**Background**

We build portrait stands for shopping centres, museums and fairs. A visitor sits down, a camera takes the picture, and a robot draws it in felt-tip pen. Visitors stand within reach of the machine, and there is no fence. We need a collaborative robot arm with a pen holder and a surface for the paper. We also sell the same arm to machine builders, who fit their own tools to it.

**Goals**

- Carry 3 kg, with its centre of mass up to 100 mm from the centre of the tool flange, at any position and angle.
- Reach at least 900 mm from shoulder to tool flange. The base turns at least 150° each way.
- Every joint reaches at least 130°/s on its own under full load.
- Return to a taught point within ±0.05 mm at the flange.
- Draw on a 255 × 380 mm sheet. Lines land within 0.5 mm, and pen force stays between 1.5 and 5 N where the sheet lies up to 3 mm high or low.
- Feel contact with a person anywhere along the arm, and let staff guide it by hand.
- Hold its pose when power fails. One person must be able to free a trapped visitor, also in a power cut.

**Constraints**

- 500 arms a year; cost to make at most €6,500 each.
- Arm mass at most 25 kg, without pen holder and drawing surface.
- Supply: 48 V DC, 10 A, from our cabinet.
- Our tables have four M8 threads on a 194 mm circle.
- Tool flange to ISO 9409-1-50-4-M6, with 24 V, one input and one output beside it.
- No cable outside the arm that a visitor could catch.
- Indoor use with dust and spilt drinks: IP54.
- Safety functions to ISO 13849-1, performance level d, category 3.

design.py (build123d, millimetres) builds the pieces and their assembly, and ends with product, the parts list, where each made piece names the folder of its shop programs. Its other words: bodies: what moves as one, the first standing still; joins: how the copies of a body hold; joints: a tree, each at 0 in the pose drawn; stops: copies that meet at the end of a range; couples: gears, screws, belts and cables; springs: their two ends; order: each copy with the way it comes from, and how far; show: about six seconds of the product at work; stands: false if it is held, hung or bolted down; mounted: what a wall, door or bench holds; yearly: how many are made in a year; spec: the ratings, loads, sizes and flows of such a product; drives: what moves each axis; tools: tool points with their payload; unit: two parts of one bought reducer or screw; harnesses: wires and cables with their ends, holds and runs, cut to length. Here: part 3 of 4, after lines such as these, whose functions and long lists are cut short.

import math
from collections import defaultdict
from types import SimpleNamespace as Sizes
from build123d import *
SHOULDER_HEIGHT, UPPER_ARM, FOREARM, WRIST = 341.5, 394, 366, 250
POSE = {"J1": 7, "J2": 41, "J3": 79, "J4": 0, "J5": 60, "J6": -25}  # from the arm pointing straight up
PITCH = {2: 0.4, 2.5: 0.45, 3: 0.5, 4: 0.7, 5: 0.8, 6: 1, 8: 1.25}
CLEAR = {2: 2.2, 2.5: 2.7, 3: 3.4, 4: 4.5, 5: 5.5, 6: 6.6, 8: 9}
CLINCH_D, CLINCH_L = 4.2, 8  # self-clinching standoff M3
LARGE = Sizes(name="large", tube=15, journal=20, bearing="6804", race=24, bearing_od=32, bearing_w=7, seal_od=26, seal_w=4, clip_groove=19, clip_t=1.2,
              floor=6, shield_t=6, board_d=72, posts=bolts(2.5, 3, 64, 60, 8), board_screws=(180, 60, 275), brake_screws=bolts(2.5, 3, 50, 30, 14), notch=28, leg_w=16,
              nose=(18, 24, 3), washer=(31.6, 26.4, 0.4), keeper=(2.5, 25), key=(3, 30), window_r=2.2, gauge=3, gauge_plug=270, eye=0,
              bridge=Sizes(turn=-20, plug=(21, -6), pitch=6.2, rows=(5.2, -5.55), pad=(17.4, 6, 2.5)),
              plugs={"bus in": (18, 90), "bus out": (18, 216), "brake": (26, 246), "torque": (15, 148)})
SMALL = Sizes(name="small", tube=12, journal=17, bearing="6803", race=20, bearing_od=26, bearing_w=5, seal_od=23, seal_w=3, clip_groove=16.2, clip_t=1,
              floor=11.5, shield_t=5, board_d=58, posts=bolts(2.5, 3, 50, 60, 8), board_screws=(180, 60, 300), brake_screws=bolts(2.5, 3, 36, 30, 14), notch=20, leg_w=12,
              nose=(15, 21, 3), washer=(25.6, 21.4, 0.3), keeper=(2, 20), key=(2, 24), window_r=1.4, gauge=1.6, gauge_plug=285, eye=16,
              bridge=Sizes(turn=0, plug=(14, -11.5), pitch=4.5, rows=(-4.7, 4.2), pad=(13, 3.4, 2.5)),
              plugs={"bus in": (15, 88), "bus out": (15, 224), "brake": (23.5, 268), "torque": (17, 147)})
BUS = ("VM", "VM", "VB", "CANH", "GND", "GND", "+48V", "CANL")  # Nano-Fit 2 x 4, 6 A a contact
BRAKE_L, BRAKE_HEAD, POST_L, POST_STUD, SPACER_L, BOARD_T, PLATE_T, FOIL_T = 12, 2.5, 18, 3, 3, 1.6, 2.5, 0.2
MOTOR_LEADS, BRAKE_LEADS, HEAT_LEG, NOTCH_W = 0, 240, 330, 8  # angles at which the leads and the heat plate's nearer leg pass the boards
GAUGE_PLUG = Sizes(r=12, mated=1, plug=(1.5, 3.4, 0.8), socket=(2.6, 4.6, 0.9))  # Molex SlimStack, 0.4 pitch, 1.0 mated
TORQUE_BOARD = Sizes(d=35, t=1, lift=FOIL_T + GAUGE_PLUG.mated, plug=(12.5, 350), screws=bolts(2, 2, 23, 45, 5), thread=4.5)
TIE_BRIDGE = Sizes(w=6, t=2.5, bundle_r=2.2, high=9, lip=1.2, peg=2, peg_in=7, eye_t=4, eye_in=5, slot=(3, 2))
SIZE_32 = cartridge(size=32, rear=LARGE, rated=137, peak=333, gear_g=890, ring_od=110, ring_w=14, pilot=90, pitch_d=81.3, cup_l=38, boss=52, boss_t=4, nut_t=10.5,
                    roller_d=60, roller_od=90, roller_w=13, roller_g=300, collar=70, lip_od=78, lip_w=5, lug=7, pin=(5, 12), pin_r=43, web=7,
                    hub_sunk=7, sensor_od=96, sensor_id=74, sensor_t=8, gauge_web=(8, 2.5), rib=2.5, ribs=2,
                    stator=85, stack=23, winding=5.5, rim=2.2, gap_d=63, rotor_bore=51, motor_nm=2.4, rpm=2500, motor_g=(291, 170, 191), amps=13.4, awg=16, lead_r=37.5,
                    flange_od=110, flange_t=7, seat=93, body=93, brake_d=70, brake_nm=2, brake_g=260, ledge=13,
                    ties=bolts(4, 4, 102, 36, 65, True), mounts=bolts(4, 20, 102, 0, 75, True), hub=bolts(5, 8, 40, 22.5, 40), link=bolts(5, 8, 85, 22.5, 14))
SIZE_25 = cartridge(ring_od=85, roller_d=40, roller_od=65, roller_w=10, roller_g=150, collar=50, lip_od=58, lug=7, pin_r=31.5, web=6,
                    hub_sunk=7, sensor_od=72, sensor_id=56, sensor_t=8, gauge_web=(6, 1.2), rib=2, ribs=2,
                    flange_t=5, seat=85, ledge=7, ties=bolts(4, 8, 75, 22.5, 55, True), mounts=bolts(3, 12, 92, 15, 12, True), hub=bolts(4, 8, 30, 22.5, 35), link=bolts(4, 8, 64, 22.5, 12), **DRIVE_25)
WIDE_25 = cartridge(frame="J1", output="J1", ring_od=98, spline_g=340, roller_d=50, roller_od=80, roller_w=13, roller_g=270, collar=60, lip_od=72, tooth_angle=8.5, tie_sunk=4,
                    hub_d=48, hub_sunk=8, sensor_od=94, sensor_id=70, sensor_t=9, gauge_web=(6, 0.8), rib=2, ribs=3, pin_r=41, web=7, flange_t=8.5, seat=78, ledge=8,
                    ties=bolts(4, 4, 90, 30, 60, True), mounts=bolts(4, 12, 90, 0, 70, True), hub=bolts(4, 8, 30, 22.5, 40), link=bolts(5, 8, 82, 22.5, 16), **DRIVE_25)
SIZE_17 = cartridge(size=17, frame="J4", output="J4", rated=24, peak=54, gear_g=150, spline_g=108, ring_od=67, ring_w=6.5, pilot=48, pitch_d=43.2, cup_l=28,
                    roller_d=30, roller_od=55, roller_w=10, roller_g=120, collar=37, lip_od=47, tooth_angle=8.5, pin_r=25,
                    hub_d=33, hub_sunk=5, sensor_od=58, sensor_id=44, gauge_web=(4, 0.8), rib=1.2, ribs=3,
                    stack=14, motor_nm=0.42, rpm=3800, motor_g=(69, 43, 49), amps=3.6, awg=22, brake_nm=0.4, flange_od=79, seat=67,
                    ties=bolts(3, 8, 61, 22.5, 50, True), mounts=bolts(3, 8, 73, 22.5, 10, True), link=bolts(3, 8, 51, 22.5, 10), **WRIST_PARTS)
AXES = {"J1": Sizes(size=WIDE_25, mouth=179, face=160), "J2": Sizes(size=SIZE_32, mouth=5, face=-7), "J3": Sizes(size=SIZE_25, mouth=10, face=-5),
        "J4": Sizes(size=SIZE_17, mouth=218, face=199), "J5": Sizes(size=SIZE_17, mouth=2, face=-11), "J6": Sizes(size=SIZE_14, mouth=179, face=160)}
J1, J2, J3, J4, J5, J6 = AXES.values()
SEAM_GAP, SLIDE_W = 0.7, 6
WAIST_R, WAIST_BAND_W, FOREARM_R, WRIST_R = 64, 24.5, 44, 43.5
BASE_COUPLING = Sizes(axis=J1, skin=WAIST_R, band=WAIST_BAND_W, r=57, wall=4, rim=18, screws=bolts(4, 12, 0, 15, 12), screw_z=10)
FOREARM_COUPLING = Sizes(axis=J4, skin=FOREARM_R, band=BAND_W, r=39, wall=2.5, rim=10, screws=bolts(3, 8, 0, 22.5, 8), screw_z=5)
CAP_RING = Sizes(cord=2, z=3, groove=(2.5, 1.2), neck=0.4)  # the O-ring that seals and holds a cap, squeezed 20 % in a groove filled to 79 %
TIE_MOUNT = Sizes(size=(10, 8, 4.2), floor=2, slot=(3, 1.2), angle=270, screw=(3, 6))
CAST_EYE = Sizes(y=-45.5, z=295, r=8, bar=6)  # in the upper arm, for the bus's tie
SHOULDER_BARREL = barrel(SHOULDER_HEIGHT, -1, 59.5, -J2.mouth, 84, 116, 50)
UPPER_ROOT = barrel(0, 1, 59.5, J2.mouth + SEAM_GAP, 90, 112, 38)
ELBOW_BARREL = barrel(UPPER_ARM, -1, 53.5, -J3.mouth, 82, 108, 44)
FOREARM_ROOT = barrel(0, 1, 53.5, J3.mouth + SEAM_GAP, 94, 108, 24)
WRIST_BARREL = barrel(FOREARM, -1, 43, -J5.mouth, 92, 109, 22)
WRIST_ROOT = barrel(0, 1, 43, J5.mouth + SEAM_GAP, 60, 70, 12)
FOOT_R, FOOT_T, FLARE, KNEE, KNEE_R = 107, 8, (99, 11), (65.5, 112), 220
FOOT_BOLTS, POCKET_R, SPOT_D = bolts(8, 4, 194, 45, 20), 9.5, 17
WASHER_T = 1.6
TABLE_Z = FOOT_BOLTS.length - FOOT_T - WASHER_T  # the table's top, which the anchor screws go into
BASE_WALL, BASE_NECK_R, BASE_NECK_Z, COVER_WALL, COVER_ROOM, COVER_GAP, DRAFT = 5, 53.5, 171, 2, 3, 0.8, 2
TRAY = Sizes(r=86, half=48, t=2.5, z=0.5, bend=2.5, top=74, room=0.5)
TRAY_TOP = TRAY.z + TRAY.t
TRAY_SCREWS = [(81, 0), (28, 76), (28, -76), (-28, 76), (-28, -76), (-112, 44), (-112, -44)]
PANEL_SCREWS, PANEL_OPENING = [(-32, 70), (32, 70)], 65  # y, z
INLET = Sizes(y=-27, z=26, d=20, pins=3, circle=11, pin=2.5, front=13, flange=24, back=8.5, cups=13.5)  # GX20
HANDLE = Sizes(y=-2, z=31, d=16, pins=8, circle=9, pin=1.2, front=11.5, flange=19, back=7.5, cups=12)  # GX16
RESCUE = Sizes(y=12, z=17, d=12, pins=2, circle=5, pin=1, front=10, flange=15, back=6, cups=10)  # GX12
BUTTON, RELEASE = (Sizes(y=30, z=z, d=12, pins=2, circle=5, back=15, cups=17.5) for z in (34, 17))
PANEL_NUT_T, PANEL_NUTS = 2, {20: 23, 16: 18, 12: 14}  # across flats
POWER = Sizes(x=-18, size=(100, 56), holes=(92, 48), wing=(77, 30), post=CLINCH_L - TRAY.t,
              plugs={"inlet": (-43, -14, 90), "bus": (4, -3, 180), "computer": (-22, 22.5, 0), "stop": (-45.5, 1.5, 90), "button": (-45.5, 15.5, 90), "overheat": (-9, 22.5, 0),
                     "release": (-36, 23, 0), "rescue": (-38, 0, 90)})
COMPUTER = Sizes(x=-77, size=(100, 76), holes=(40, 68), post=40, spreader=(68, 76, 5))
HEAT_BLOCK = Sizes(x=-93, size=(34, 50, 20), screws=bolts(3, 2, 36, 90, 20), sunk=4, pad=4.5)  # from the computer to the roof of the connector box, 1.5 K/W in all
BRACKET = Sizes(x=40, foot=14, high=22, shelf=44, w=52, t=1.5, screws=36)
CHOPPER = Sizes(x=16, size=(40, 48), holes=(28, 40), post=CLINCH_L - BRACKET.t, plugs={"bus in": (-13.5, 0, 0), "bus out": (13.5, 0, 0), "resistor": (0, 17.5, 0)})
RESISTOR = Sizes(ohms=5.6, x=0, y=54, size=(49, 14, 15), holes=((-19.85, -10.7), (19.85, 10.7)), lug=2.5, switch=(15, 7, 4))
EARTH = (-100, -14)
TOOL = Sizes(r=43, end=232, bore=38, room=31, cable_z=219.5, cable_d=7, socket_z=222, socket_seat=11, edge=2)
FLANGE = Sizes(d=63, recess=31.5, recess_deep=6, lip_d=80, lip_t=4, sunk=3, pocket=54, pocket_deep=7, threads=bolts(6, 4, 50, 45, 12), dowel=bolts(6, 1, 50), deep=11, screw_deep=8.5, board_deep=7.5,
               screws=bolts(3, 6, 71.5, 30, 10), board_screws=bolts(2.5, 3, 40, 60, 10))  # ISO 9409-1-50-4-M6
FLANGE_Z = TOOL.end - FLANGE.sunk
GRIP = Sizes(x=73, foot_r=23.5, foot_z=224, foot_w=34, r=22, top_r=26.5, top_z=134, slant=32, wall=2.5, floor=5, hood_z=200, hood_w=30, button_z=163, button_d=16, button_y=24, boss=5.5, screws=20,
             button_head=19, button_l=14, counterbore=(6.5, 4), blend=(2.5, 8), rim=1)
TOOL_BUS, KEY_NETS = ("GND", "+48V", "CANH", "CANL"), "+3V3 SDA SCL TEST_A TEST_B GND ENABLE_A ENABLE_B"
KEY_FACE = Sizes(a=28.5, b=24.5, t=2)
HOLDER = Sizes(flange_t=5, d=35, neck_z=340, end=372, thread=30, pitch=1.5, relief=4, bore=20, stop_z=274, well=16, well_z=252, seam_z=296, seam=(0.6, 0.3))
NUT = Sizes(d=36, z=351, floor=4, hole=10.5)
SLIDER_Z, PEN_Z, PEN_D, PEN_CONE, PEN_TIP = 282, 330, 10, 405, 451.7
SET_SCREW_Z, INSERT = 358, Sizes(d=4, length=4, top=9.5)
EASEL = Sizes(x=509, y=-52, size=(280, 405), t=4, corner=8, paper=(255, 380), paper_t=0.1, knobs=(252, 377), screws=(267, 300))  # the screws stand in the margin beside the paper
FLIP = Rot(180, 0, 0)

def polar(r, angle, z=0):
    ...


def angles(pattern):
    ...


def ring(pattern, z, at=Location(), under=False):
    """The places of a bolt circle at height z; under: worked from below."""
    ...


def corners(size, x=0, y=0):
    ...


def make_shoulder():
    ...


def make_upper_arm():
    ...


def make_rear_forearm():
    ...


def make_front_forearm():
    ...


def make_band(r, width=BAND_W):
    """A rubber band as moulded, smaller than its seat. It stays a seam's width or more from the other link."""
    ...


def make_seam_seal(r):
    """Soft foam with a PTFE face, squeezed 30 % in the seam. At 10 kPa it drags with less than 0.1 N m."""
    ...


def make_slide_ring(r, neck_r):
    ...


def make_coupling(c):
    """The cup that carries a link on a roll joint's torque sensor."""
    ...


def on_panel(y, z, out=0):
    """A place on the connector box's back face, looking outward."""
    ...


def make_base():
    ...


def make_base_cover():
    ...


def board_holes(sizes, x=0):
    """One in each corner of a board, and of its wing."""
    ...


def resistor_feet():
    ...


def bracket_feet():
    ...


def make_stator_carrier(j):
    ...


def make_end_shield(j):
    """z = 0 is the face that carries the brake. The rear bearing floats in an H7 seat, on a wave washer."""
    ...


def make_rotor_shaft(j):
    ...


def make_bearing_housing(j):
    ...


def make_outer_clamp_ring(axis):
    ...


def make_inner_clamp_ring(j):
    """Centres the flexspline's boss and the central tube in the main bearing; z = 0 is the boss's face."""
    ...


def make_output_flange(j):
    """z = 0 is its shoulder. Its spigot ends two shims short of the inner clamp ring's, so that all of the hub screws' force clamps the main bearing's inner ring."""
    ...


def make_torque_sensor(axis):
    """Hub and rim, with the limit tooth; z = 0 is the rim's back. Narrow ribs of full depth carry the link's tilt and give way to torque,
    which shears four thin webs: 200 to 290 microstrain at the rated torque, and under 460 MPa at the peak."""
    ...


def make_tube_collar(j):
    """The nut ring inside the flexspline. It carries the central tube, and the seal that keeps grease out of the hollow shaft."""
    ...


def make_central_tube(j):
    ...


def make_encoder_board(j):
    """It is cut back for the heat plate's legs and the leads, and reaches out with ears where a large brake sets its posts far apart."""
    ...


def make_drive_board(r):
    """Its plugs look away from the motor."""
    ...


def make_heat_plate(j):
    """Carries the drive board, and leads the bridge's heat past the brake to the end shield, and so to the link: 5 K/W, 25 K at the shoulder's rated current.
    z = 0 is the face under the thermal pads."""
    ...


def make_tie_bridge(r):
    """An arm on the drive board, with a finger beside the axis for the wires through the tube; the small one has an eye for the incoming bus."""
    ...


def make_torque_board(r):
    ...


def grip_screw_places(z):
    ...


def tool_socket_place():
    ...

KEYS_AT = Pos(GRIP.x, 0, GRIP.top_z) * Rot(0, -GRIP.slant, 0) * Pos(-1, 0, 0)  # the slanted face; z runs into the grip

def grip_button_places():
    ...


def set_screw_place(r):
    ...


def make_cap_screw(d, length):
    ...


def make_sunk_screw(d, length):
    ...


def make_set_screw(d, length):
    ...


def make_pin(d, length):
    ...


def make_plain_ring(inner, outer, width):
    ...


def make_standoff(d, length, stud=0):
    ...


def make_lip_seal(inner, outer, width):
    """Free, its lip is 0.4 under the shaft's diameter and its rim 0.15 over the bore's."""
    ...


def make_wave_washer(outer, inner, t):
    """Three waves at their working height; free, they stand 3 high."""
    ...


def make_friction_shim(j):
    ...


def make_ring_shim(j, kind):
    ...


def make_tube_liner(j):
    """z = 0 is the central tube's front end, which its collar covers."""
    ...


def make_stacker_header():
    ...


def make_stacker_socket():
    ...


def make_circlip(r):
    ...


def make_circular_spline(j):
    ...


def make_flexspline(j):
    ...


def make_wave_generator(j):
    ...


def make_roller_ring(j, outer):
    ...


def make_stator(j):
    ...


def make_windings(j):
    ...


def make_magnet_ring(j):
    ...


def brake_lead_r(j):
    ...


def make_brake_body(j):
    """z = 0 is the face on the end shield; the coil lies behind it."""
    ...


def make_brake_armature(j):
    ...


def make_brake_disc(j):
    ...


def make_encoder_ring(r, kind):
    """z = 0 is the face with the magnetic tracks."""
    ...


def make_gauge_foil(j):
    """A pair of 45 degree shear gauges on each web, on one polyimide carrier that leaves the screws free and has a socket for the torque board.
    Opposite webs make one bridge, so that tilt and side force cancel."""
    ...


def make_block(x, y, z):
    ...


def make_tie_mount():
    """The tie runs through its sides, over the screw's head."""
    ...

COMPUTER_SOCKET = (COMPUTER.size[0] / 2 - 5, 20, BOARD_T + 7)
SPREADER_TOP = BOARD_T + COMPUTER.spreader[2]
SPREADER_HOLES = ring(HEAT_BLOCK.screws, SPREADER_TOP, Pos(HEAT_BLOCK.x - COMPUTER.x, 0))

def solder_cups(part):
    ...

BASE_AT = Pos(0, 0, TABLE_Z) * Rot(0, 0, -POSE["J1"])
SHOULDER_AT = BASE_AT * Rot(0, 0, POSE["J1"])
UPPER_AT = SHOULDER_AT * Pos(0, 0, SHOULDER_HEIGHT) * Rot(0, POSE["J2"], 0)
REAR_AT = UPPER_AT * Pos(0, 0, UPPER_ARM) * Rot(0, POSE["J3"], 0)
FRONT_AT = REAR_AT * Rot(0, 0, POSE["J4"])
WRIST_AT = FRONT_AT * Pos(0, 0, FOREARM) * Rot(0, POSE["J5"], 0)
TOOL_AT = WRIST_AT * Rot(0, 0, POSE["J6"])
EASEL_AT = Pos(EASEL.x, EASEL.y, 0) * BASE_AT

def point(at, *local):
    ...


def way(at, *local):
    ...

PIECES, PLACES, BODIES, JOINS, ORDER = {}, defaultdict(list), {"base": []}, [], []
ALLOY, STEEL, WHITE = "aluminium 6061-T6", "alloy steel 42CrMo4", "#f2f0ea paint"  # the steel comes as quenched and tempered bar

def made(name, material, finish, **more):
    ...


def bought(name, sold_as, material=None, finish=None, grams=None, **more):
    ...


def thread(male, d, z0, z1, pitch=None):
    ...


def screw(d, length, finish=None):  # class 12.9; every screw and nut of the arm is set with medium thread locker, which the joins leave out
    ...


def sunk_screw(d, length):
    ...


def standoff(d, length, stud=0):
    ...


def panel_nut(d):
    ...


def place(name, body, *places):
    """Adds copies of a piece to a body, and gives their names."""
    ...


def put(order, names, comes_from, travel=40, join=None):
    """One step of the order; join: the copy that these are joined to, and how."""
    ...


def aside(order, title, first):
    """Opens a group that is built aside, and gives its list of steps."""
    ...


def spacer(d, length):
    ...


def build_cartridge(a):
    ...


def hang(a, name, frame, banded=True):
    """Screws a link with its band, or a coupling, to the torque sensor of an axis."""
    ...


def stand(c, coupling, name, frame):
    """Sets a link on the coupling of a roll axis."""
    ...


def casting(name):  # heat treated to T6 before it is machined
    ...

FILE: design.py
def build_controller():
    def at(x, y, z=0):
        return BASE_AT * Pos(x, y, TRAY_TOP + z)

    def clinch(steps, name, sheet, places, z):
        return put(steps, place(name, "base", *[at(x, y, z) for x, y in places]), BELOW, 15, (sheet, "press"))  # clinched under a flush head

    def board_on_posts(name, sizes, z, path=None, grip=BOARD_T, length=6):
        copy = put(order, place(name, "base", at(sizes.x, 0, z + sizes.post)), path or ABOVE, 20 if path else 40)
        return copy, put(order, place(screw(3, length), "base", *[at(x, y, z + sizes.post + grip) for x, y in board_holes(sizes, sizes.x)]), ABOVE)

    c, inward = Sizes(), way(BASE_AT, 1, 0, 0)
    c.tray = place(made("Controller tray", "aluminium 5052-H32", "aluminium"), "base", BASE_AT)[0]
    c.bracket = place(made("Chopper bracket", "steel DC01", "zinc steel"), "base", at(0, 0))[0]
    post, stud, small_nut = bought("Clinch standoff", f"STANDOFF M3x{CLINCH_L}"), bought("Clinch stud", "STUD M3x10"), bought("Nut M3", "ISO4032 M3")
    clinch(aside(ORDER, "bracket", [c.bracket]), post, c.bracket, corners(CHOPPER.holes, CHOPPER.x), BRACKET.high - BRACKET.t)
    order = aside(ORDER, "controller", [c.tray])
    c.earth = clinch(order, post, c.tray, [EARTH], -TRAY.t)
    clinch(order, post, c.tray, board_holes(POWER, POWER.x), -TRAY.t)
    clinch(order, stud, c.tray, bracket_feet() + resistor_feet(), -TRAY.t)
    button = "panel push button 12 mm, momentary, 2 A at 48 V"
    for part, name, sold_as in ((INLET, "Power inlet", "GX20 panel socket, 3 pins, 10 A, for 48 V DC"), (HANDLE, "Stop handle socket", "GX16 panel socket, 8 pins, 4 A"),
                                (RESCUE, "Rescue socket", "GX12 panel socket, 2 pins, 5 A, for 48 V DC"), (RELEASE, "Brake release button", button), (BUTTON, "Power button", button)):
        side = 1 if sold_as == button else -1  # the buttons go in from the front, the sockets from behind
        seat, barrel_end = BASE_AT * on_panel(part.y, part.z, TRAY.t if side > 0 else 0), -part.back if side > 0 else part.front
        part.copy = put(order, place(bought(name, sold_as, "zinc", "nickel", part.d, threads=[thread(True, part.d, 0, barrel_end, 1)]), "base", seat), way(seat, 0, 0, side), 50)
        put(order, place(panel_nut(part.d), "base", BASE_AT * on_panel(part.y, part.z, -PANEL_NUT_T if side > 0 else TRAY.t)), way(seat, 0, 0, -side))
    c.earth_screw = put(order, place(screw(3, 6), "base", at(*EARTH, POWER.post + 0.8)), ABOVE)  # on the earth wire's ring
    c.power, c.power_fixed = board_on_posts(made("Power board", "FR4", "green"), POWER, 0)
    resistor = bought("Braking resistor", f"aluminium-housed resistor {RESISTOR.ohms} ohm 50 W, with a thermal cut-out that opens at 120 C", "aluminium", "gold anodised aluminium", 34)
    c.resistor = put(order, place(resistor, "base", at(RESISTOR.x, RESISTOR.y)), ABOVE)
    put(order, place(small_nut, "base", *[at(x, y, RESISTOR.lug) for x, y in resistor_feet()]), ABOVE)
    put(order, ["@bracket"], ABOVE)
    put(order, place(small_nut, "base", *[at(x, y, BRACKET.t) for x, y in bracket_feet()]), ABOVE)
    c.chopper, c.chopper_fixed = board_on_posts(made("Chopper board", "FR4", "green"), CHOPPER, BRACKET.high)
    put(order, place(standoff(3, COMPUTER.post), "base", *[at(x, y) for x, y in corners(COMPUTER.holes, COMPUTER.x)]), ABOVE)
    put(order, place(sunk_screw(3, 8), "base", *[at(x, y, -TRAY.t) * FLIP for x, y in corners(COMPUTER.holes, COMPUTER.x)]), BELOW)
    tapped = [{"male": False, "d": 3, "pitch": PITCH[3], "from": point(hole, 0, 0, 0), "to": point(hole, 0, 0, -COMPUTER.spreader[2])} for hole in SPREADER_HOLES]
    computer = bought("Computer", "single-board computer 12 V 15 W, with aluminium heat spreader, CAN FD, Ethernet, USB and HDMI", "FR4", "dark grey plastic", 180, threads=tapped)
    c.computer, c.closed = board_on_posts(computer, COMPUTER, 0, inward, SPREADER_TOP, 12)
    b, seat = HEAT_BLOCK, at(HEAT_BLOCK.x, 0, COMPUTER.post + SPREADER_TOP)
    block = put(order, place(made("Heat block", ALLOY, "aluminium"), "base", seat), ABOVE)  # on heat-sink compound
    put(order, place(screw(b.screws.d, b.screws.length), "base", *ring(b.screws, b.size[2] - b.sunk, seat)), ABOVE)
    pad = bought("Roof pad", "soft thermal gap pad {} x {} x {}, 3 W/m K".format(*b.size[:2], b.pad), "silicone", "blue silicone")
    put(order, place(pad, "base", seat * Pos(0, 0, b.size[2])), ABOVE, 20, (block, "glue"))
    put(ORDER, ["@controller"], BELOW, 90)
    put(ORDER, place(sunk_screw(3, 8), "base", *[BASE_AT * Pos(x, y, TRAY.z) * FLIP for x, y in TRAY_SCREWS]), BELOW)
    put(ORDER, place(screw(3, 8), "base", *[BASE_AT * on_panel(y, z, TRAY.t) for y, z in PANEL_SCREWS]), way(BASE_AT, -1, 0, 0))  # then silicone is run round the tray's edge
    return c


def build_tool_end():
    t, front, back = Sizes(), way(TOOL_AT, 0, 0, 1), way(TOOL_AT, 0, 0, -1)
    t.housing = hang(J6, made("Tool housing", ALLOY, WHITE), TOOL_AT)
    seat = TOOL_AT * tool_socket_place()
    t.socket = put(ORDER, place(bought("Tool socket", "M8 panel socket, 4 pins, with leads", "brass", "nickel", 5, threads=[thread(True, 8, 0, -8, 1)]), "tool", seat), way(seat, 0, 0, 1))

    t.grip = place(made("Grip", "PA12", WHITE), "tool", TOOL_AT)[0]
    order = aside(ORDER, "grip", [t.grip])
    button = bought("Enabling button", "three-position enabling switch 16 mm, off-on-off, opened by force when clenched, with leads", "nylon", "black plastic", 6,
                    threads=[thread(True, GRIP.button_d, 0, -GRIP.button_l, 1)])
    t.buttons = [put(order, place(button, "tool", TOOL_AT * at), way(TOOL_AT * at, 0, 0, 1), 20) for at in grip_button_places()]
    for at in grip_button_places():
        order.append({"put": place(panel_nut(GRIP.button_d), "tool", TOOL_AT * at * Pos(0, 0, -GRIP.boss - PANEL_NUT_T)), "path": [way(TOOL_AT * at, 0, 0, -15), way(TOOL_AT, 0, 0, -70)]})
    put(ORDER, ["@grip"], way(TOOL_AT, 1, 0, 0), 70)
    t.grip_fixed = put(ORDER, place(bought("Tapping screw 2.9x13", "TAPPING 2.9x13"), "tool", *[TOOL_AT * at for at in grip_screw_places(TOOL.end - GRIP.counterbore[1])]), front)
    keys = TOOL_AT * KEYS_AT
    face = place(made("Key face", "acrylic", "black plastic"), "tool", keys)
    t.keys = put(aside(ORDER, "keys", face), place(made("Key board", "FR4", "green"), "tool", keys * Pos(0, 0, KEY_FACE.t)), way(keys, 0, 0, 1), 20, (face[0], "glue"))
    put(ORDER, ["@keys"], way(keys, 0, 0, -1))
    JOINS.append([face[0], t.grip, "glue"])  # adhesive tape, which lets go when warmed

    floor = FLANGE_Z + FLANGE.pocket_deep
    t.flange = place(made("Tool flange", "aluminium 7075-T6", "anodised aluminium"), "tool", TOOL_AT)[0]
    order = aside(ORDER, "flange", [t.flange])
    put(order, place(spacer(FLANGE.board_screws.d, SPACER_L), "tool", *ring(FLANGE.board_screws, floor - SPACER_L, TOOL_AT)), back)
    t.board = put(order, place(made("Tool board", "FR4", "green"), "tool", TOOL_AT * Pos(0, 0, floor - SPACER_L) * FLIP), back)
    put(order, place(screw(FLANGE.board_screws.d, FLANGE.board_screws.length), "tool", *ring(FLANGE.board_screws, floor - SPACER_L - BOARD_T, TOOL_AT, True)), back)
    put(ORDER, ["@flange"], front)
    put(ORDER, place(sunk_screw(FLANGE.screws.d, FLANGE.screws.length), "tool", *ring(FLANGE.screws, FLANGE_Z + FLANGE.lip_t, TOOL_AT)), front)

    slider = place(made("Pen slider", "acetal (POM)", "white plastic"), "pen", TOOL_AT)
    order = aside(ORDER, "pen", slider)
    put(order, place(bought("Insert", "INSERT M3x4"), "pen", TOOL_AT * set_screw_place(INSERT.top)), way(TOOL_AT, 1, 0, 0), 20, (slider[0], "press"))  # knurled and melted in
    put(order, place(bought("Marker", "felt-tip marker, 10 mm barrel", "PP", "black plastic", 9), "pen", TOOL_AT), front, 60)
    put(order, place(bought("Set screw M3x4", "ISO4026 M3x4"), "pen", TOOL_AT * set_screw_place(PEN_D / 2 + 4)), way(TOOL_AT, 1, 0, 0), 20)
    order = aside(ORDER, "pen holder", place(made("Pen tube", ALLOY, "aluminium", threads=[thread(True, HOLDER.thread, HOLDER.end, HOLDER.neck_z + HOLDER.relief, HOLDER.pitch)]), "tool", TOOL_AT))
    put(order, place(made("Pen spring", "stainless steel 304", "stainless steel"), "tool", TOOL_AT * Pos(0, 0, HOLDER.well_z)), front, 90)
    put(order, ["@pen"], front, 60)
    put(order, place(made("Pen nut", ALLOY, "aluminium", threads=[thread(False, HOLDER.thread, NUT.z, HOLDER.end - HOLDER.relief, HOLDER.pitch)]), "tool", TOOL_AT), front, 110)
    put(ORDER, ["@pen holder"], front, 20)
    put(ORDER, place(screw(FLANGE.threads.d, FLANGE.threads.length, "zinc steel"), "tool", *ring(FLANGE.threads, WRIST + HOLDER.flange_t, TOOL_AT)), front)
    return t


ABOVE, BELOW, RED = [0, 0, 1], [0, 0, -1], "#b3141e anodised aluminium"
LINKS = {"base": place(casting("Base"), "base", BASE_AT)[0]}
ORDER.append({"put": [LINKS["base"]]})
put(ORDER, place(made("Base cover", "PC-ABS", "#f2f0ea plastic"), "base", BASE_AT), ABOVE, 140)
put(ORDER, place(made("Base slide ring", ALLOY, RED), "base", BASE_AT * Pos(0, 0, J1.mouth - SLIDE_W)), ABOVE, 20, (LINKS["base"], "glue"))
for a, link, frame, coupling in ((J1, "Shoulder", SHOULDER_AT, (BASE_COUPLING, "Base coupling")), (J2, "Upper arm", UPPER_AT, None), (J3, "Rear forearm", REAR_AT, None),
                                 (J4, "Front forearm", FRONT_AT, (FOREARM_COUPLING, "Forearm coupling")), (J5, "Wrist", WRIST_AT, None)):
    build_cartridge(a)
    LINKS[a.moves] = stand(*coupling, casting(link), frame) if coupling else hang(a, casting(link), frame)
put(ORDER, place(made("Wrist slide ring", ALLOY, RED), "wrist", WRIST_AT * Pos(0, 0, J6.mouth - SLIDE_W)), way(WRIST_AT, 0, 0, 1), 20, (LINKS["wrist"], "glue"))
build_cartridge(J6)
TOOL_END = build_tool_end()
CONTROLLER = build_controller()
for name, body, frame, b in (("Shoulder cap", "shoulder", SHOULDER_AT, SHOULDER_BARREL), ("Upper arm cap", "upper arm", UPPER_AT, UPPER_ROOT), ("Elbow cap", "upper arm", UPPER_AT, ELBOW_BARREL),
                             ("Rear forearm cap", "rear forearm", REAR_AT, FOREARM_ROOT), ("Front forearm cap", "front forearm", FRONT_AT, WRIST_BARREL), ("Wrist cap", "wrist", WRIST_AT, WRIST_ROOT)):
    inner, outward = 2 * b.lip - 1, way(frame * b.at, 0, 0, 1)
    seal = bought(f"Cap ring {inner}", f"ORING {inner}x{CAP_RING.cord}", "silicone", "black rubber")  # 50 Shore, greased
    seal = put(ORDER, place(seal, body, frame * b.at * Pos(0, 0, b.seam - CAP_RING.z)), outward, 30)
    put(ORDER, place(made(name, "PC-ABS", "#f2f0ea plastic"), body, frame * b.at), outward, 40, (seal, "snap"))
ANCHORS = place(screw(FOOT_BOLTS.d, FOOT_BOLTS.length, "zinc steel"), "base", *ring(FOOT_BOLTS, FOOT_T + WASHER_T, BASE_AT))
for washer, anchor, angle in zip(place(bought("Washer M8", "ISO7089 M8"), "base", *ring(FOOT_BOLTS, FOOT_T, BASE_AT)), ANCHORS, angles(FOOT_BOLTS)):
    ORDER += [{"put": [copy], "path": [[0, 0, 30], way(BASE_AT, *polar(60, angle))]} for copy in (washer, anchor)]
put(ORDER, place(made("Drawing board", "stainless steel 430", "stainless steel"), "base", EASEL_AT), way(EASEL_AT, 1, 0, 0), 300)
BOARD_SCREWS = place(sunk_screw(4, 12), "base", *[EASEL_AT * Pos(x, y, EASEL.t) for x, y in corners(EASEL.screws)])  # into M4 threads in the table
put(ORDER, BOARD_SCREWS, ABOVE)
put(ORDER, place(bought("Paper", "drawing paper, 8K", "card", "white", 12, prop=True), "base", EASEL_AT * Pos(0, 0, EASEL.t)), way(EASEL_AT, 1, 0, 0), 300, ("Drawing board-1", "rests"))
put(ORDER, place(bought("Paper magnet", "pawn magnet, 27 mm", "ABS", "white plastic", 15), "base", *[EASEL_AT * Pos(x, y, EASEL.t + EASEL.paper_t) for x, y in corners(EASEL.knobs)]), ABOVE, 20,
    ("Drawing board-1", "magnet"))

# ---- Wiring ----
# Rails: 48 V from an outside supply, fused at 10 A on the power board. VM (8 A fuse) passes an ideal diode and the chopper board, and feeds the motor bridges alone: what they give back goes to the resistor.
#   The inlet and the rescue socket (3 A fuse, for a 48 V pack in a power cut) each feed two more rails through a diode.
#   VB (2 A fuse) feeds the brake coils, each over 0.5 A, and the gate drivers. +48V (2 A fuse) stays on for the boards' logic and the tool's 24 V, which has its own converter and a 0.35 A resettable fuse.
#   +12V (1.4 A) feeds the stop channels and the computer, which reads the power button and leads the CAN FD bus: at 5 Mbit/s a cycle of set-points and readings takes 0.8 ms.
#   It paces the axes so that the motors together draw 340 W without end, which gives the shoulder its rated torque up to 100 degrees a second.
# Stop: each channel of the outside stop handle carries the coil current of a force-guided relay. Either relay cuts VB, which takes the torque off and closes the brakes, and opens a switch in VM.
#   A channel holds itself, and once dropped stays off until the handle's reset button is pressed. The braking resistor's cut-out drops both.
#   Each channel has a monitor of its own on the power board, apart from the computer. It checks its own gauge bridge and encoder of each joint, its enabling button and its protective-stop input (HALT),
#   reads the inlet, its switch and the other relay's mirror contact, and keeps a watchdog alive, which drops the channel 10 ms after the last pulse.
#   The pulses end when one of J1 to J5 turns toward its lug at more than 3 degrees a second for each degree left.
# Release: while the brake release button is held in a stop, it feeds VB past the relays, and the monitors report it. The drives then open the brakes and short their windings:
#   VM stays off, the arm can be pushed aside, and it sinks by 5 degrees a second at most.
# Each joint's drive board: J1 bus in, J2 bus out ("bus"), J3 brake switch ("brake"), J4 torque board, J5 three half bridges ("motor"), J6 both encoders (stacker).
#   It passes the words of converters and encoders on unchanged, with their own counters and check sums.
# Through each tube run loose fine-stranded wires and the twisted CAN pair, tied to the bridge behind it and to a screwed mount before it.
# J6 turns twice round and passes no motor rail: the four wires of its bus are twisted loosely as a star quad.
# The buses to J4 and J6 reach out of the link's mouth, to be plugged and tied to the bridge's eye before the cartridge goes in; their slack then lies in a loop behind it.
# Tool board: J2 tool socket, J3 key board, which takes the two enabling buttons. Each passes test pulses only while it is held half way, so a broken wire or a clenched hand stops the arm.
LENGTHS = {"Supply": [65], "Earth": [60], "Stop": [60], "Power button": [55], "Brake release": [75], "Rescue": [85], "Computer": [80], "Chopper": [55], "Resistor": [100, 85], "Overheat": [50], "Base bus": [165],
           **{f"{name} motor": [85] for name in AXES}, **{f"{name} brake": [50] for name in AXES},
           "J1 bus": [34, 28, 205, 75, 140], "J2 bus": [34, 28, 220, 75, 295, 130], "J3 bus": [34, 28, 195, 60, 225, 40],
           "J4 bus": [32, 30, 175, 50, 150], "J5 bus": [32, 30, 175, 50, 200, 40], "J6 bus": [32, 30, 160, 45, 75],
           "Tool socket": [52], "Keys": [175], "Enable A": [70], "Enable B": [70]}
COLOURS = {"VM": "red", "VB": "violet", "GND": "black", "+48V": "orange", "CANH": "yellow", "CANL": "green", "+3V3": "red", "+12V": "red"}
MOTOR_AMPS, SIDE_AMPS = 7, {"VB": 1.1, "+48V": 0.4, "CANH": 0.05, "CANL": 0.05}
COMPUTER_NETS, TORQUE_NETS = "+12V GND CANH CANL BUTTON", "+3V3 GND TORQUE ASK"
STOP_NETS, RELEASE_NETS, RESCUE_NETS = "STOP_A RETURN_A STOP_B RETURN_B HALT_A HALT_B RESET COOL", "VB_IN - FREE", "RESCUE - GND"
CAN_PAIR = {"kind": "twisted pair 2xAWG26 PTFE flex, torsion-rated", "d": 1.75}  # no jacket, a lay of 15, 120 ohm, ended by the computer and the tool board
HARNESSES = []


def harness(name, after, ends, runs, wires, holds=None, covers=()):
    """Each run lists ends, holds and points; the free lengths follow its ends and holds in turn."""
    lengths = iter(LENGTHS[name])
    runs = [[word for stop in run[:-1] for word in ([stop, next(lengths)] if isinstance(stop, str) else [stop])] + run[-1:] for run in runs]
    cores = {net: [net, a[2:], b[2:], COLOURS[net], SIDE_AMPS[net]] for net, a, b, *_ in wires if net.startswith("CAN") and "twisted" not in covers}
    HARNESSES.append({"name": name, "after": after, "ends": ends, "holds": holds or {}, "runs": [{"via": run, "cover": cover} if cover else run for run, cover in zip(runs, covers)] or runs,
                      "wires": [wire for wire in wires if wire[0] not in cores], "cables": [{**CAN_PAIR, "from": "a", "to": "b", "cores": list(cores.values())}] if cores else []})


def socket(board, ref, **more):
    return {"board": board, "ref": ref, **more}


def terminal(on, by, at, out=(0, 0, -1), **more):
    return {"on": on, "by": by, "at": point(at, 0, 0, 0), "out": way(at, *out), **more}


def straight(nets, size, amps, ends="ab"):
    """Wires from pin to like pin (-: a free pin)."""
    return [[net, *(f"{end}.{k}" for end in ends), f"{size} {COLOURS.get(net, ('white', 'blue', 'brown', 'grey')[k % 4])}", amps] for k, net in enumerate(nets.split(), 1) if net != "-"]


def bus_wires(amps, load=BUS):
    """amps: what the motors beyond draw."""
    wires, loads = [], {**SIDE_AMPS, "VM": amps, "GND": amps + sum(SIDE_AMPS[net] for net in ("VB", "+48V") if net in load)}
    for k, net in enumerate(load):
        pin = BUS.index(net) + load[:k].count(net) + 1
        wires.append([net, f"a.{pin}", f"b.{k + 1}", f"AWG{22 if load.count(net) > 1 else 26} PTFE flex {COLOURS[net]}", round(loads[net] / load.count(net), 2)])
    return wires


def over_plug(a, name, rise=20):
    return point(a.at, *polar(*a.size.rear.plugs[name], a.size.back - rise))


def wire_joint(a, after, frame, through, amps, **holds):
    """after: the next joint; through: the bus's way through the link between them."""
    j, r = a.size, a.size.rear
    (x, y), rim = r.bridge.plug, r.board_d / 2

    def fixed(radius, angle, z):
        return point(a.at, *polar(radius, angle, z))

    def moving(radius, angle, z):
        return point(a.out, *polar(radius, angle, z))

    bend = [(x + 6, y + 20, j.back - 13), (x + 1, y + 26, j.back - 14), (x, y + 31, j.back - 8)] if r is LARGE else [(rim - 4, -1, j.back - 17), (x + 5, y + 5, j.back - 22)]
    leads = terminal(a.windings, "lead", a.at * Pos(j.lead_r, 0, j.stack_z - j.winding), row=way(a.at, 0, 1, 0), pitch=2.2 if j.awg < 18 else 1.9)
    harness(f"{a.name} motor", a.closed, {"a": leads, "b": socket(a.drive_board, "J5", fitted_in_place=True)},
            [["a", fixed(j.lead_r + 1, 0, j.shield_z - 4), fixed(rim - 4, 0, j.back), *(point(a.at * Rot(0, 0, r.bridge.turn), *p) for p in bend), "b"]],
            straight("U V W", f"AWG{j.awg} PTFE", j.amps))
    harness(f"{a.name} brake", a.closed, {"a": terminal(a.brake, "lead", a.at * Pos(*polar(brake_lead_r(j), BRAKE_LEADS, j.brake_z + 1))), "b": socket(a.drive_board, "J3")},
            [["a", fixed(brake_lead_r(j), BRAKE_LEADS, j.back - 8), over_plug(a, "brake", 13), "b"]], straight("COIL BRAKE", "AWG26 PTFE", 0.2))
    far = socket(after.drive_board, "J1", keyed="its place by the neck") if after else socket(TOOL_END.board, "J1")
    ends = {"a": socket(a.drive_board, "J2", fitted_in_place=True, keyed="it comes out of the tube"), "b": far, "c": socket(a.drive_board, "J4"), "d": socket(a.torque_board, "J1")}
    ties = {"bridge": {"tie": a.bridge, "at": fixed(0, 0, j.back - TIE_BRIDGE.high / 2 - 0.5), "along": way(a.at, 0, 0, 1)},
            "tie": {"tie": a.tie, "at": moving(j.link.circle / 2, TIE_MOUNT.angle, j.front + j.web + TIE_MOUNT.size[2] + 2.3), "along": way(a.out, 0, -1, 0), "after": a.tied}}
    if "eye" in through:
        b = after.size
        eye = after.at * Rot(0, 0, b.rear.board_screws[0]) * Pos(b.rear.posts.circle / 2 - TIE_BRIDGE.eye_in, 0, b.back - b.rear.eye - 2.3)
        holds["eye"] = {"tie": after.bridge, "at": point(eye, 0, 0, 0), "along": way(eye, 0, -1, 0), "after": after.closed}
    harness(f"{a.name} bus", a.complete, ends,
            [["a", fixed(9, r.plugs["bus out"][1], j.back - 21), "bridge"], ["c", fixed(7, r.plugs["torque"][1], j.back - 15), "bridge"],
             ["bridge", moving(0, 0, j.front + 2), moving(9, 270, j.front + 13), "tie"],
             ["tie", moving(j.link.circle / 2 + 7, 285, j.front + 13), moving(j.link.circle / 2, 310, j.front + 13), "d"],
             ["tie", *(p if p in holds else point(frame, *p) for p in through), *[over_plug(b, "bus in") for b in (after,) if b], "b"]],
            bus_wires(amps, BUS if after else TOOL_BUS) + straight(TORQUE_NETS, "AWG30 PTFE flex", 0.03, "cd"), {**ties, **holds},
            [None, None, None, None, "braid"] if after else ["twisted", None, "twisted", None, "twisted"])


def wire_base(c):
    def at(*points):
        return [point(BASE_AT, *p) for p in points]

    def cups(part, *pins):
        seat = BASE_AT * on_panel(part.y, part.z, -part.cups)
        places = [ring(solder_cups(part), 0, seat)[k] for k in pins]
        return terminal(part.copy, "solder", places[0] if len(pins) == 1 else seat, pins={str(k): point(p, 0, 0, 0) for k, p in enumerate(places, 1)})

    harness("Supply", c.power_fixed, {"a": cups(INLET, 0, 1), "b": socket(c.power, "J1")}, [["a", *at((-85, -18, 34), (-66, -12, 36)), "b"]], straight("INLET GND", "AWG18 PTFE", 10))
    harness("Earth", c.earth, {"a": cups(INLET, 2), "b": terminal(c.earth, "ring M3", BASE_AT * Pos(*EARTH, TRAY.z + CLINCH_L), (1, 0, 0), row=ABOVE)},
            [["a", *at((-85, -27, 17), (-78, -20, 11)), "b"]], [["PE", "a.1", "b.1", "AWG18 PTFE green-yellow"]])
    harness("Stop", c.power_fixed, {"a": cups(HANDLE, *range(HANDLE.pins)), "b": socket(c.power, "J4")}, [["a", *at((-72, 1, 30)), "b"]], straight(STOP_NETS, "AWG26 PTFE", 0.06))
    harness("Power button", c.power_fixed, {"a": cups(BUTTON, 0, 1), "b": socket(c.power, "J5")}, [["a", *at((-97, 26, 33), (-70, 17, 28)), "b"]], straight("BUTTON GND", "AWG26 PTFE", 0.01))
    harness("Brake release", c.power_fixed, {"a": cups(RELEASE, 0, 1), "b": socket(c.power, "J7")}, [["a", *at((-97, 27, 18), (-62, 25, 29)), "b"]], straight(RELEASE_NETS, "AWG24 PTFE", SIDE_AMPS["VB"]))
    harness("Rescue", c.power_fixed, {"a": cups(RESCUE, 0, 1), "b": socket(c.power, "J8")}, [["a", *at((-85, 10, 22), (-63, 5, 37)), "b"]], straight(RESCUE_NETS, "AWG22 PTFE", 2))
    mouth = BASE_AT * Pos(COMPUTER.x, 0, TRAY_TOP + COMPUTER.post) * Pos(COMPUTER_SOCKET)
    harness("Computer", c.power_fixed, {"a": socket(c.power, "J3"), "b": terminal(c.computer, "JST XH 5", mouth, ABOVE, row=way(BASE_AT, 0, 1, 0), after=c.closed)},
            [["a", *at((-37, 24, 31), (-21, 24, 38), (-20, 21, 58), (-27, 20, 63)), "b"]], straight(COMPUTER_NETS, "AWG24 PTFE", 1.3))
    harness("Chopper", c.power_fixed, {"a": socket(c.power, "J2"), "b": socket(c.chopper, "J1", after=c.chopper_fixed, keyed="it reaches no further")},
            [["a", *at((-14, -2, 44), (-12, -1, 54), (-4, 0, 57)), "b"]], bus_wires(MOTOR_AMPS))
    lugs = {name: terminal(c.resistor, "solder", BASE_AT * Pos(RESISTOR.x + side * (RESISTOR.size[0] / 2 + 4), RESISTOR.y, TRAY_TOP + 10), ABOVE) for name, side in (("b", -1), ("c", 1))}
    harness("Resistor", c.chopper_fixed, {"a": socket(c.chopper, "J3"), **lugs}, [["a", *at((10, 24, 64), (-22, 46, 40)), "b"], ["a", *at((20, 26, 64), (28, 46, 40)), "c"]],
            [["VM", "a.1", "b.1", "AWG20 PTFE red", 5.4], ["DUMP", "a.2", "c.1", "AWG20 PTFE white", 5.4]])
    cut_out = terminal(c.resistor, "lead", BASE_AT * Pos(RESISTOR.x, RESISTOR.y - RESISTOR.switch[1] / 2, TRAY_TOP + RESISTOR.size[2] + RESISTOR.switch[2] / 2 + 1), (0, -1, 0))
    harness("Overheat", c.resistor, {"a": cut_out, "b": socket(c.power, "J6")}, [["a", *at((-6, 40, 25), (-20, 28, 30)), "b"]], straight("GUARD COOL", "AWG26 PTFE", 0.12))
    harness("Base bus", J1.closed, {"a": socket(c.chopper, "J2", keyed="it hangs from the arm"), "b": socket(J1.drive_board, "J1", keyed="its place by the neck")},
            [["a", *at((28, -10, 57), (32, -34, 56), (52, -14, 58), (46, 14, 62), (20, 20, 63)), over_plug(J1, "bus in"), "b"]], bus_wires(MOTOR_AMPS), covers=["braid"])


def wire_tool_end(t):
    def at(*points):
        return [point(TOOL_AT, *p) for p in points]

    keys = TOOL_AT * KEYS_AT
    harness("Tool socket", t.socket, {"a": terminal(t.socket, "lead", TOOL_AT * tool_socket_place() * Pos(0, 0, -8)), "b": socket(t.board, "J2", fitted_in_place=True)},
            [["a", *at((-26, 2, 221), (-18, 2, 218), (-20, -8, 218)), "b"]], straight("TOOL_24V OUTPUT GND INPUT", "AWG28 PTFE", 0.3))
    harness("Keys", t.grip_fixed, {"a": socket(t.board, "J3", fitted_in_place=True), "b": socket(t.keys, "J1")},
            [["a", *at((16, 14, 219), (24, 12, 219), (TOOL.room, 0, TOOL.cable_z), (TOOL.r + 4, 0, TOOL.cable_z), (GRIP.x - 8, 0, 210), (GRIP.x + 10, 0, 185), (GRIP.x - 12, 0, 160)), "b"]],
            straight(KEY_NETS, "AWG30 PTFE", 0.02))
    for button, seat, channel, ref, side in zip(t.buttons, grip_button_places(), "AB", ("J2", "J3"), (-1, 1)):
        harness(f"Enable {channel}", t.grip_fixed, {"a": terminal(button, "lead", TOOL_AT * seat * Pos(0, 0, -GRIP.button_l)), "b": socket(t.keys, ref, keyed="each on its own side")},
                [["a", *at((GRIP.x + 2, 5 * side, 174), (GRIP.x - 6, 9 * side, 178)), point(keys, 0, 11 * side, 18), "b"]], straight(f"ENABLE_{channel} TEST_{channel}", "AWG30 PTFE", 0.01))


wire_base(CONTROLLER)
wire_joint(J1, J2, SHOULDER_AT, [(0, -51, 247), (0, -44, 272), (0, -60, 291), (0, -85, 300), (0, -98, 308)], MOTOR_AMPS)
wire_joint(J2, J3, UPPER_AT, [(0, 70, 58), (0, 45, 95), (0, -15, 200), "wall", (0, -48, 346), (0, -78, 353), (0, -93, 361)], MOTOR_AMPS,
           wall={"tie": LINKS["upper arm"], "at": point(UPPER_AT, 0, CAST_EYE.y + CAST_EYE.r + CAST_EYE.bar / 2 + 2.3, CAST_EYE.z), "along": way(UPPER_AT, 0, 0, 1), "after": J2.tied})
wire_joint(J3, J4, REAR_AT, [(0, 62, 52), (0, 40, 84), (26, 12, 100), (18, -24, 106), (-12, -26, 106), "eye"], 6.5)
wire_joint(J4, J5, FRONT_AT, [(0, -33, 277), (0, -30, 305), (0, -52, 328), (0, -84, 332), (0, -96, 338)], 3.7)
wire_joint(J5, J6, WRIST_AT, [(0, 48, 42), (0, 38, 62), (26, 14, 80), (22, -20, 86), (-10, -28, 86), "eye"], 0.9)
wire_joint(J6, None, TOOL_AT, [(-12, -26, 220), (-25, -10, 219), (-24, 10, 218)], 0)
wire_tool_end(TOOL_END)


def pen_at(dx, dy, lift=0, **more):
    """The joints' moves that bring the upright pen so far from where it stands."""
    x, y, z = Vector(WRIST_AT.position) + Vector(dx, dy, lift - SHOULDER_HEIGHT - TABLE_Z)
    reach = math.hypot(x, y)
    elbow = math.acos((reach ** 2 + z ** 2 - UPPER_ARM ** 2 - FOREARM ** 2) / (2 * UPPER_ARM * FOREARM))
    shoulder = math.atan2(reach, z) - math.atan2(FOREARM * math.sin(elbow), UPPER_ARM + FOREARM * math.cos(elbow))
    j2, j3 = math.degrees(shoulder) - POSE["J2"], math.degrees(elbow) - POSE["J3"]
    return {key: round(value, 3) for key, value in {"J1": math.degrees(math.atan2(y, x)), "J2": j2, "J3": j3, "J4": 0, "J5": -j2 - j3, "J6": 0, "pen": 0, **more}.items()}


HEAD_OUTLINE = [(45 * math.cos(math.radians(a)) - 45, 60 * math.sin(math.radians(a))) for a in range(30, 361, 30)]
SHOW = [*({"move": pen_at(dx, dy, -2, pen=2.4), "seconds": 0.2, "steady": True} for dx, dy in HEAD_OUTLINE), {"move": pen_at(-40, 0, 120), "seconds": 0.6},
        {"move": pen_at(-150, -300, 320, J4=-85, J5=10, J6=180), "seconds": 1.1}, {"move": pen_at(-150, 250, 320, J4=85, J5=-20, J6=-180), "seconds": 1.7},
        {"move": pen_at(0, 0, 40), "seconds": 1}, {"move": pen_at(0, 0), "seconds": 0.4}]


def copies(name, piece):
    return [at * piece for at in PLACES[name]]


if __name__ == "__main__":
    assembly = Compound(children=[
        *copies("Base", make_base()),  # Base
        *copies("Base cover", make_base_cover()),  # Base cover
        *copies("Base slide ring", make_slide_ring(WAIST_R, BASE_NECK_R)),  # Base slide ring
        *copies("Rotor shaft 25", make_rotor_shaft(SIZE_25)),  # Rotor shaft 25
        *copies("Magnet rotor 25", make_magnet_ring(SIZE_25)),  # Magnet rotor 25
        *copies("Bearing 6804 outer ring", make_plain_ring(LARGE.race + 0.1, LARGE.bearing_od, LARGE.bearing_w)),  # Bearing 6804 outer ring
        *copies("Bearing 6804 inner ring", make_plain_ring(LARGE.journal, LARGE.race - 0.1, LARGE.bearing_w)),  # Bearing 6804 inner ring
        *copies("End shield 25", make_end_shield(SIZE_25)),  # End shield 25
        *copies("Wave washer large", make_wave_washer(*LARGE.washer)),  # Wave washer large
        *copies("Outer clamp ring J1", make_outer_clamp_ring(J1)),  # Outer clamp ring J1
        *copies("Output seal J1", make_lip_seal(WIDE_25.collar, WIDE_25.lip_od, WIDE_25.lip_w)),  # Output seal J1
        *copies("Torque sensor J1", make_torque_sensor(J1)),  # Torque sensor J1
        *copies("Pin 4x10", make_pin(4, 10)),  # Pin 4x10
        *copies("Gauge foil J1", make_gauge_foil(WIDE_25)),  # Gauge foil J1
        *copies("Torque board", make_torque_board(LARGE)),  # Torque board
        *copies("Gauge plug", make_block(*GAUGE_PLUG.plug)),  # Gauge plug
        *copies("Encoder board large", make_encoder_board(SIZE_25)),  # Encoder board large
        *copies("Stacker socket", make_stacker_socket()),  # Stacker socket
        *copies("Drive board large", make_drive_board(LARGE)),  # Drive board large
        *copies("Stacker header", make_stacker_header()),  # Stacker header

        *copies("Crossed roller outer ring J1", make_roller_ring(WIDE_25, True)),  # Crossed roller outer ring J1
        *copies("Crossed roller inner ring J1", make_roller_ring(WIDE_25, False)),  # Crossed roller inner ring J1
        *copies("Bearing housing J1", make_bearing_housing(WIDE_25)),  # Bearing housing J1
        *copies("Tube collar 25", make_tube_collar(SIZE_25)),  # Tube collar 25
        *copies("Central tube J1", make_central_tube(WIDE_25)),  # Central tube J1
        *copies("Nose seal large", make_lip_seal(*LARGE.nose)),  # Nose seal large
        *copies("Pin 3x30", make_pin(3, 30)),  # Pin 3x30
        *copies("Flexspline 25", make_flexspline(SIZE_25)),  # Flexspline 25
        *copies("Friction shim 25", make_friction_shim(SIZE_25)),  # Friction shim 25
        *copies("Inner clamp ring J1", make_inner_clamp_ring(WIDE_25)),  # Inner clamp ring J1
        *copies("Bearing shim J1", make_ring_shim(WIDE_25, "Bearing")),  # Bearing shim J1
        *copies("Output flange J1", make_output_flange(WIDE_25)),  # Output flange J1
        *copies("Screw M2.5x25", make_cap_screw(2.5, 25)),  # Screw M2.5x25
        *copies("Stator carrier J1", make_stator_carrier(WIDE_25)),  # Stator carrier J1
        *copies("Shaft seal large", make_lip_seal(LARGE.journal, LARGE.seal_od, LARGE.seal_w)),  # Shaft seal large
        *copies("Stator 25", make_stator(SIZE_25)),  # Stator 25
        *copies("Windings 25", make_windings(SIZE_25)),  # Windings 25
        *copies("Screw M2x8", make_cap_screw(2, 8)),  # Screw M2x8
        *copies("Wave generator 25", make_wave_generator(SIZE_25)),  # Wave generator 25
        *copies("Circlip 20", make_circlip(LARGE)),  # Circlip 20
        *copies("Circular spline J1", make_circular_spline(WIDE_25)),  # Circular spline J1
        *copies("Screw M4x60", make_cap_screw(4, 60)),  # Screw M4x60
        *copies("Sensor shim J1", make_ring_shim(WIDE_25, "Sensor")),  # Sensor shim J1
        *copies("Screw M4x40", make_cap_screw(4, 40)),  # Screw M4x40
        *copies("Tube liner J1", make_tube_liner(WIDE_25)),  # Tube liner J1
        *copies("Spacer M2x1.2", make_plain_ring(CLEAR[2], 4, TORQUE_BOARD.lift)),  # Spacer M2x1.2
        *copies("Screw M2x5", make_cap_screw(2, 5)),  # Screw M2x5
        *copies("Brake body 25", make_brake_body(SIZE_25)),  # Brake body 25
        *copies("Brake armature 25", make_brake_armature(SIZE_25)),  # Brake armature 25
        *copies("Brake disc 25", make_brake_disc(SIZE_25)),  # Brake disc 25
        *copies("Screw M2.5x14", make_cap_screw(2.5, 14)),  # Screw M2.5x14
        *copies("Motor encoder ring large", make_encoder_ring(LARGE, "Motor")),  # Motor encoder ring large
        *copies("Set screw M2x3", make_set_screw(2, 3)),  # Set screw M2x3
        *copies("Standoff M2.5x18", make_standoff(2.5, POST_L, POST_STUD)),  # Standoff M2.5x18
        *copies("Screw M2.5x8", make_cap_screw(2.5, 8)),  # Screw M2.5x8
        *copies("Output encoder ring large", make_encoder_ring(LARGE, "Output")),  # Output encoder ring large
        *copies("Heat plate large", make_heat_plate(SIZE_25)),  # Heat plate large
        *copies("Thermal pad large", make_block(*LARGE.bridge.pad)),  # Thermal pad large
        *copies("Spacer M2.5x3", make_plain_ring(CLEAR[2.5], 5, SPACER_L)),  # Spacer M2.5x3
        *copies("Tie bridge large", make_tie_bridge(LARGE)),  # Tie bridge large
        *copies("Screw M2.5x10", make_cap_screw(2.5, 10)),  # Screw M2.5x10
        *copies("Screw M4x70", make_cap_screw(4, 70)),  # Screw M4x70
        *copies("Base coupling", make_coupling(BASE_COUPLING)),  # Base coupling
        *copies("Screw M5x16", make_cap_screw(5, 16)),  # Screw M5x16
        *copies("Tie mount", make_tie_mount()),  # Tie mount
        *copies("Countersunk screw M3x6", make_sunk_screw(3, 6)),  # Countersunk screw M3x6
        *copies("Shoulder", make_shoulder()),  # Shoulder
        *copies("Waist seam seal", make_seam_seal(WAIST_R)),  # Waist seam seal
        *copies("Countersunk screw M4x12", make_sunk_screw(4, 12)),  # Countersunk screw M4x12
        *copies("Waist band", make_band(WAIST_R, WAIST_BAND_W)),  # Waist band
        *copies("Rotor shaft 32", make_rotor_shaft(SIZE_32)),  # Rotor shaft 32
        *copies("Magnet rotor 32", make_magnet_ring(SIZE_32)),  # Magnet rotor 32
        *copies("End shield 32", make_end_shield(SIZE_32)),  # End shield 32
        *copies("Outer clamp ring J2", make_outer_clamp_ring(J2)),  # Outer clamp ring J2
        *copies("Output seal 32", make_lip_seal(SIZE_32.collar, SIZE_32.lip_od, SIZE_32.lip_w)),  # Output seal 32
        *copies("Torque sensor 32", make_torque_sensor(J2)),  # Torque sensor 32
        *copies("Pin 5x12", make_pin(5, 12)),  # Pin 5x12
        *copies("Gauge foil 32", make_gauge_foil(SIZE_32)),  # Gauge foil 32
        *copies("Encoder board 32", make_encoder_board(SIZE_32)),  # Encoder board 32
        *copies("Crossed roller outer ring 32", make_roller_ring(SIZE_32, True)),  # Crossed roller outer ring 32
        *copies("Crossed roller inner ring 32", make_roller_ring(SIZE_32, False)),  # Crossed roller inner ring 32
        *copies("Bearing housing 32", make_bearing_housing(SIZE_32)),  # Bearing housing 32
        *copies("Tube collar 32", make_tube_collar(SIZE_32)),  # Tube collar 32
        *copies("Central tube 32", make_central_tube(SIZE_32)),  # Central tube 32
        *copies("Flexspline 32", make_flexspline(SIZE_32)),  # Flexspline 32
        *copies("Friction shim 32", make_friction_shim(SIZE_32)),  # Friction shim 32
        *copies("Inner clamp ring 32", make_inner_clamp_ring(SIZE_32)),  # Inner clamp ring 32
        *copies("Bearing shim 32", make_ring_shim(SIZE_32, "Bearing")),  # Bearing shim 32
        *copies("Output flange 32", make_output_flange(SIZE_32)),  # Output flange 32
        *copies("Stator carrier 32", make_stator_carrier(SIZE_32)),  # Stator carrier 32
        *copies("Stator 32", make_stator(SIZE_32)),  # Stator 32
        *copies("Windings 32", make_windings(SIZE_32)),  # Windings 32
        *copies("Wave generator 32", make_wave_generator(SIZE_32)),  # Wave generator 32
        *copies("Circular spline 32", make_circular_spline(SIZE_32)),  # Circular spline 32
        *copies("Screw M4x65", make_cap_screw(4, 65)),  # Screw M4x65
        *copies("Sensor shim 32", make_ring_shim(SIZE_32, "Sensor")),  # Sensor shim 32
        *copies("Screw M5x40", make_cap_screw(5, 40)),  # Screw M5x40
        *copies("Tube liner 32", make_tube_liner(SIZE_32)),  # Tube liner 32
        *copies("Brake body 32", make_brake_body(SIZE_32)),  # Brake body 32
        *copies("Brake armature 32", make_brake_armature(SIZE_32)),  # Brake armature 32
        *copies("Brake disc 32", make_brake_disc(SIZE_32)),  # Brake disc 32
        *copies("Heat plate 32", make_heat_plate(SIZE_32)),  # Heat plate 32
        *copies("Screw M4x75", make_cap_screw(4, 75)),  # Screw M4x75
        *copies("Upper arm", make_upper_arm()),  # Upper arm
        *copies("Shoulder seam seal", make_seam_seal(UPPER_ROOT.r)),  # Shoulder seam seal
        *copies("Shoulder band", make_band(UPPER_ROOT.r)),  # Shoulder band
        *copies("Screw M5x14", make_cap_screw(5, 14)),  # Screw M5x14
        *copies("Outer clamp ring J3", make_outer_clamp_ring(J3)),  # Outer clamp ring J3
        *copies("Output seal 25", make_lip_seal(SIZE_25.collar, SIZE_25.lip_od, SIZE_25.lip_w)),  # Output seal 25
        *copies("Torque sensor 25", make_torque_sensor(J3)),  # Torque sensor 25
        *copies("Gauge foil 25", make_gauge_foil(SIZE_25)),  # Gauge foil 25
        *copies("Crossed roller outer ring 25", make_roller_ring(SIZE_25, True)),  # Crossed roller outer ring 25
        *copies("Crossed roller inner ring 25", make_roller_ring(SIZE_25, False)),  # Crossed roller inner ring 25
        *copies("Bearing housing 25", make_bearing_housing(SIZE_25)),  # Bearing housing 25
        *copies("Central tube 25", make_central_tube(SIZE_25)),  # Central tube 25
        *copies("Inner clamp ring 25", make_inner_clamp_ring(SIZE_25)),  # Inner clamp ring 25
        *copies("Bearing shim 25", make_ring_shim(SIZE_25, "Bearing")),  # Bearing shim 25
        *copies("Output flange 25", make_output_flange(SIZE_25)),  # Output flange 25
        *copies("Stator carrier 25", make_stator_carrier(SIZE_25)),  # Stator carrier 25
        *copies("Circular spline 25", make_circular_spline(SIZE_25)),  # Circular spline 25
        *copies("Screw M4x55", make_cap_screw(4, 55)),  # Screw M4x55
        *copies("Sensor shim 25", make_ring_shim(SIZE_25, "Sensor")),  # Sensor shim 25
        *copies("Screw M4x35", make_cap_screw(4, 35)),  # Screw M4x35
        *copies("Tube liner 25", make_tube_liner(SIZE_25)),  # Tube liner 25
        *copies("Screw M3x12", make_cap_screw(3, 12)),  # Screw M3x12
        *copies("Rear forearm", make_rear_forearm()),  # Rear forearm
        *copies("Elbow seam seal", make_seam_seal(FOREARM_ROOT.r)),  # Elbow seam seal
        *copies("Elbow band", make_band(FOREARM_ROOT.r)),  # Elbow band
        *copies("Screw M4x12", make_cap_screw(4, 12)),  # Screw M4x12
        *copies("Rotor shaft 17", make_rotor_shaft(SIZE_17)),  # Rotor shaft 17
        *copies("Magnet rotor 17", make_magnet_ring(SIZE_17)),  # Magnet rotor 17
        *copies("Bearing 6803 outer ring", make_plain_ring(SMALL.race + 0.1, SMALL.bearing_od, SMALL.bearing_w)),  # Bearing 6803 outer ring
        *copies("Bearing 6803 inner ring", make_plain_ring(SMALL.journal, SMALL.race - 0.1, SMALL.bearing_w)),  # Bearing 6803 inner ring
        *copies("End shield small", make_end_shield(SIZE_17)),  # End shield small
        *copies("Wave washer small", make_wave_washer(*SMALL.washer)),  # Wave washer small
        *copies("Outer clamp ring J4", make_outer_clamp_ring(J4)),  # Outer clamp ring J4
        *copies("Output seal J4", make_lip_seal(SIZE_17.collar, SIZE_17.lip_od, SIZE_17.lip_w)),  # Output seal J4
        *copies("Torque sensor J4", make_torque_sensor(J4)),  # Torque sensor J4
        *copies("Pin 3x8", make_pin(3, 8)),  # Pin 3x8
        *copies("Gauge foil J4", make_gauge_foil(SIZE_17)),  # Gauge foil J4
        *copies("Torque board small", make_torque_board(SMALL)),  # Torque board small
        *copies("Encoder board small", make_encoder_board(SIZE_17)),  # Encoder board small
        *copies("Drive board small", make_drive_board(SMALL)),  # Drive board small
        *copies("Crossed roller outer ring J4", make_roller_ring(SIZE_17, True)),  # Crossed roller outer ring J4
        *copies("Crossed roller inner ring J4", make_roller_ring(SIZE_17, False)),  # Crossed roller inner ring J4
        *copies("Bearing housing J4", make_bearing_housing(SIZE_17)),  # Bearing housing J4
        *copies("Tube collar small", make_tube_collar(SIZE_17)),  # Tube collar small
        *copies("Central tube J4", make_central_tube(SIZE_17)),  # Central tube J4
        *copies("Nose seal small", make_lip_seal(*SMALL.nose)),  # Nose seal small
        *copies("Pin 2x24", make_pin(2, 24)),  # Pin 2x24
        *copies("Flexspline 17", make_flexspline(SIZE_17)),  # Flexspline 17
        *copies("Friction shim small", make_friction_shim(SIZE_17)),  # Friction shim small
        *copies("Inner clamp ring J4", make_inner_clamp_ring(SIZE_17)),  # Inner clamp ring J4
        *copies("Bearing shim J4", make_ring_shim(SIZE_17, "Bearing")),  # Bearing shim J4
        *copies("Output flange J4", make_output_flange(SIZE_17)),  # Output flange J4
        *copies("Screw M2x20", make_cap_screw(2, 20)),  # Screw M2x20
        *copies("Stator carrier J4", make_stator_carrier(SIZE_17)),  # Stator carrier J4
        *copies("Shaft seal small", make_lip_seal(SMALL.journal, SMALL.seal_od, SMALL.seal_w)),  # Shaft seal small
        *copies("Stator 17", make_stator(SIZE_17)),  # Stator 17
        *copies("Windings 17", make_windings(SIZE_17)),  # Windings 17
        *copies("Wave generator 17", make_wave_generator(SIZE_17)),  # Wave generator 17
        *copies("Circlip 17", make_circlip(SMALL)),  # Circlip 17
        *copies("Circular spline J4", make_circular_spline(SIZE_17)),  # Circular spline J4
        *copies("Screw M3x50", make_cap_screw(3, 50)),  # Screw M3x50
        *copies("Sensor shim J4", make_ring_shim(SIZE_17, "Sensor")),  # Sensor shim J4
        *copies("Screw M3x30", make_cap_screw(3, 30)),  # Screw M3x30
        *copies("Tube liner J4", make_tube_liner(SIZE_17)),  # Tube liner J4
        *copies("Brake body 17", make_brake_body(SIZE_17)),  # Brake body 17
        *copies("Brake armature 17", make_brake_armature(SIZE_17)),  # Brake armature 17
        *copies("Brake disc 17", make_brake_disc(SIZE_17)),  # Brake disc 17
        *copies("Motor encoder ring small", make_encoder_ring(SMALL, "Motor")),  # Motor encoder ring small
        *copies("Output encoder ring small", make_encoder_ring(SMALL, "Output")),  # Output encoder ring small
        *copies("Heat plate small", make_heat_plate(SIZE_17)),  # Heat plate small
        *copies("Thermal pad", make_block(*SMALL.bridge.pad)),  # Thermal pad
        *copies("Tie bridge small", make_tie_bridge(SMALL)),  # Tie bridge small
        *copies("Screw M3x10", make_cap_screw(3, 10)),  # Screw M3x10
        *copies("Forearm coupling", make_coupling(FOREARM_COUPLING)),  # Forearm coupling
        *copies("Front forearm", make_front_forearm()),  # Front forearm
        *copies("Wrist seam seal", make_seam_seal(WRIST_ROOT.r)),  # Wrist seam seal
        *copies("Countersunk screw M3x8", make_sunk_screw(3, 8)),  # Countersunk screw M3x8
        *copies("Forearm band", make_band(FOREARM_R)),  # Forearm band
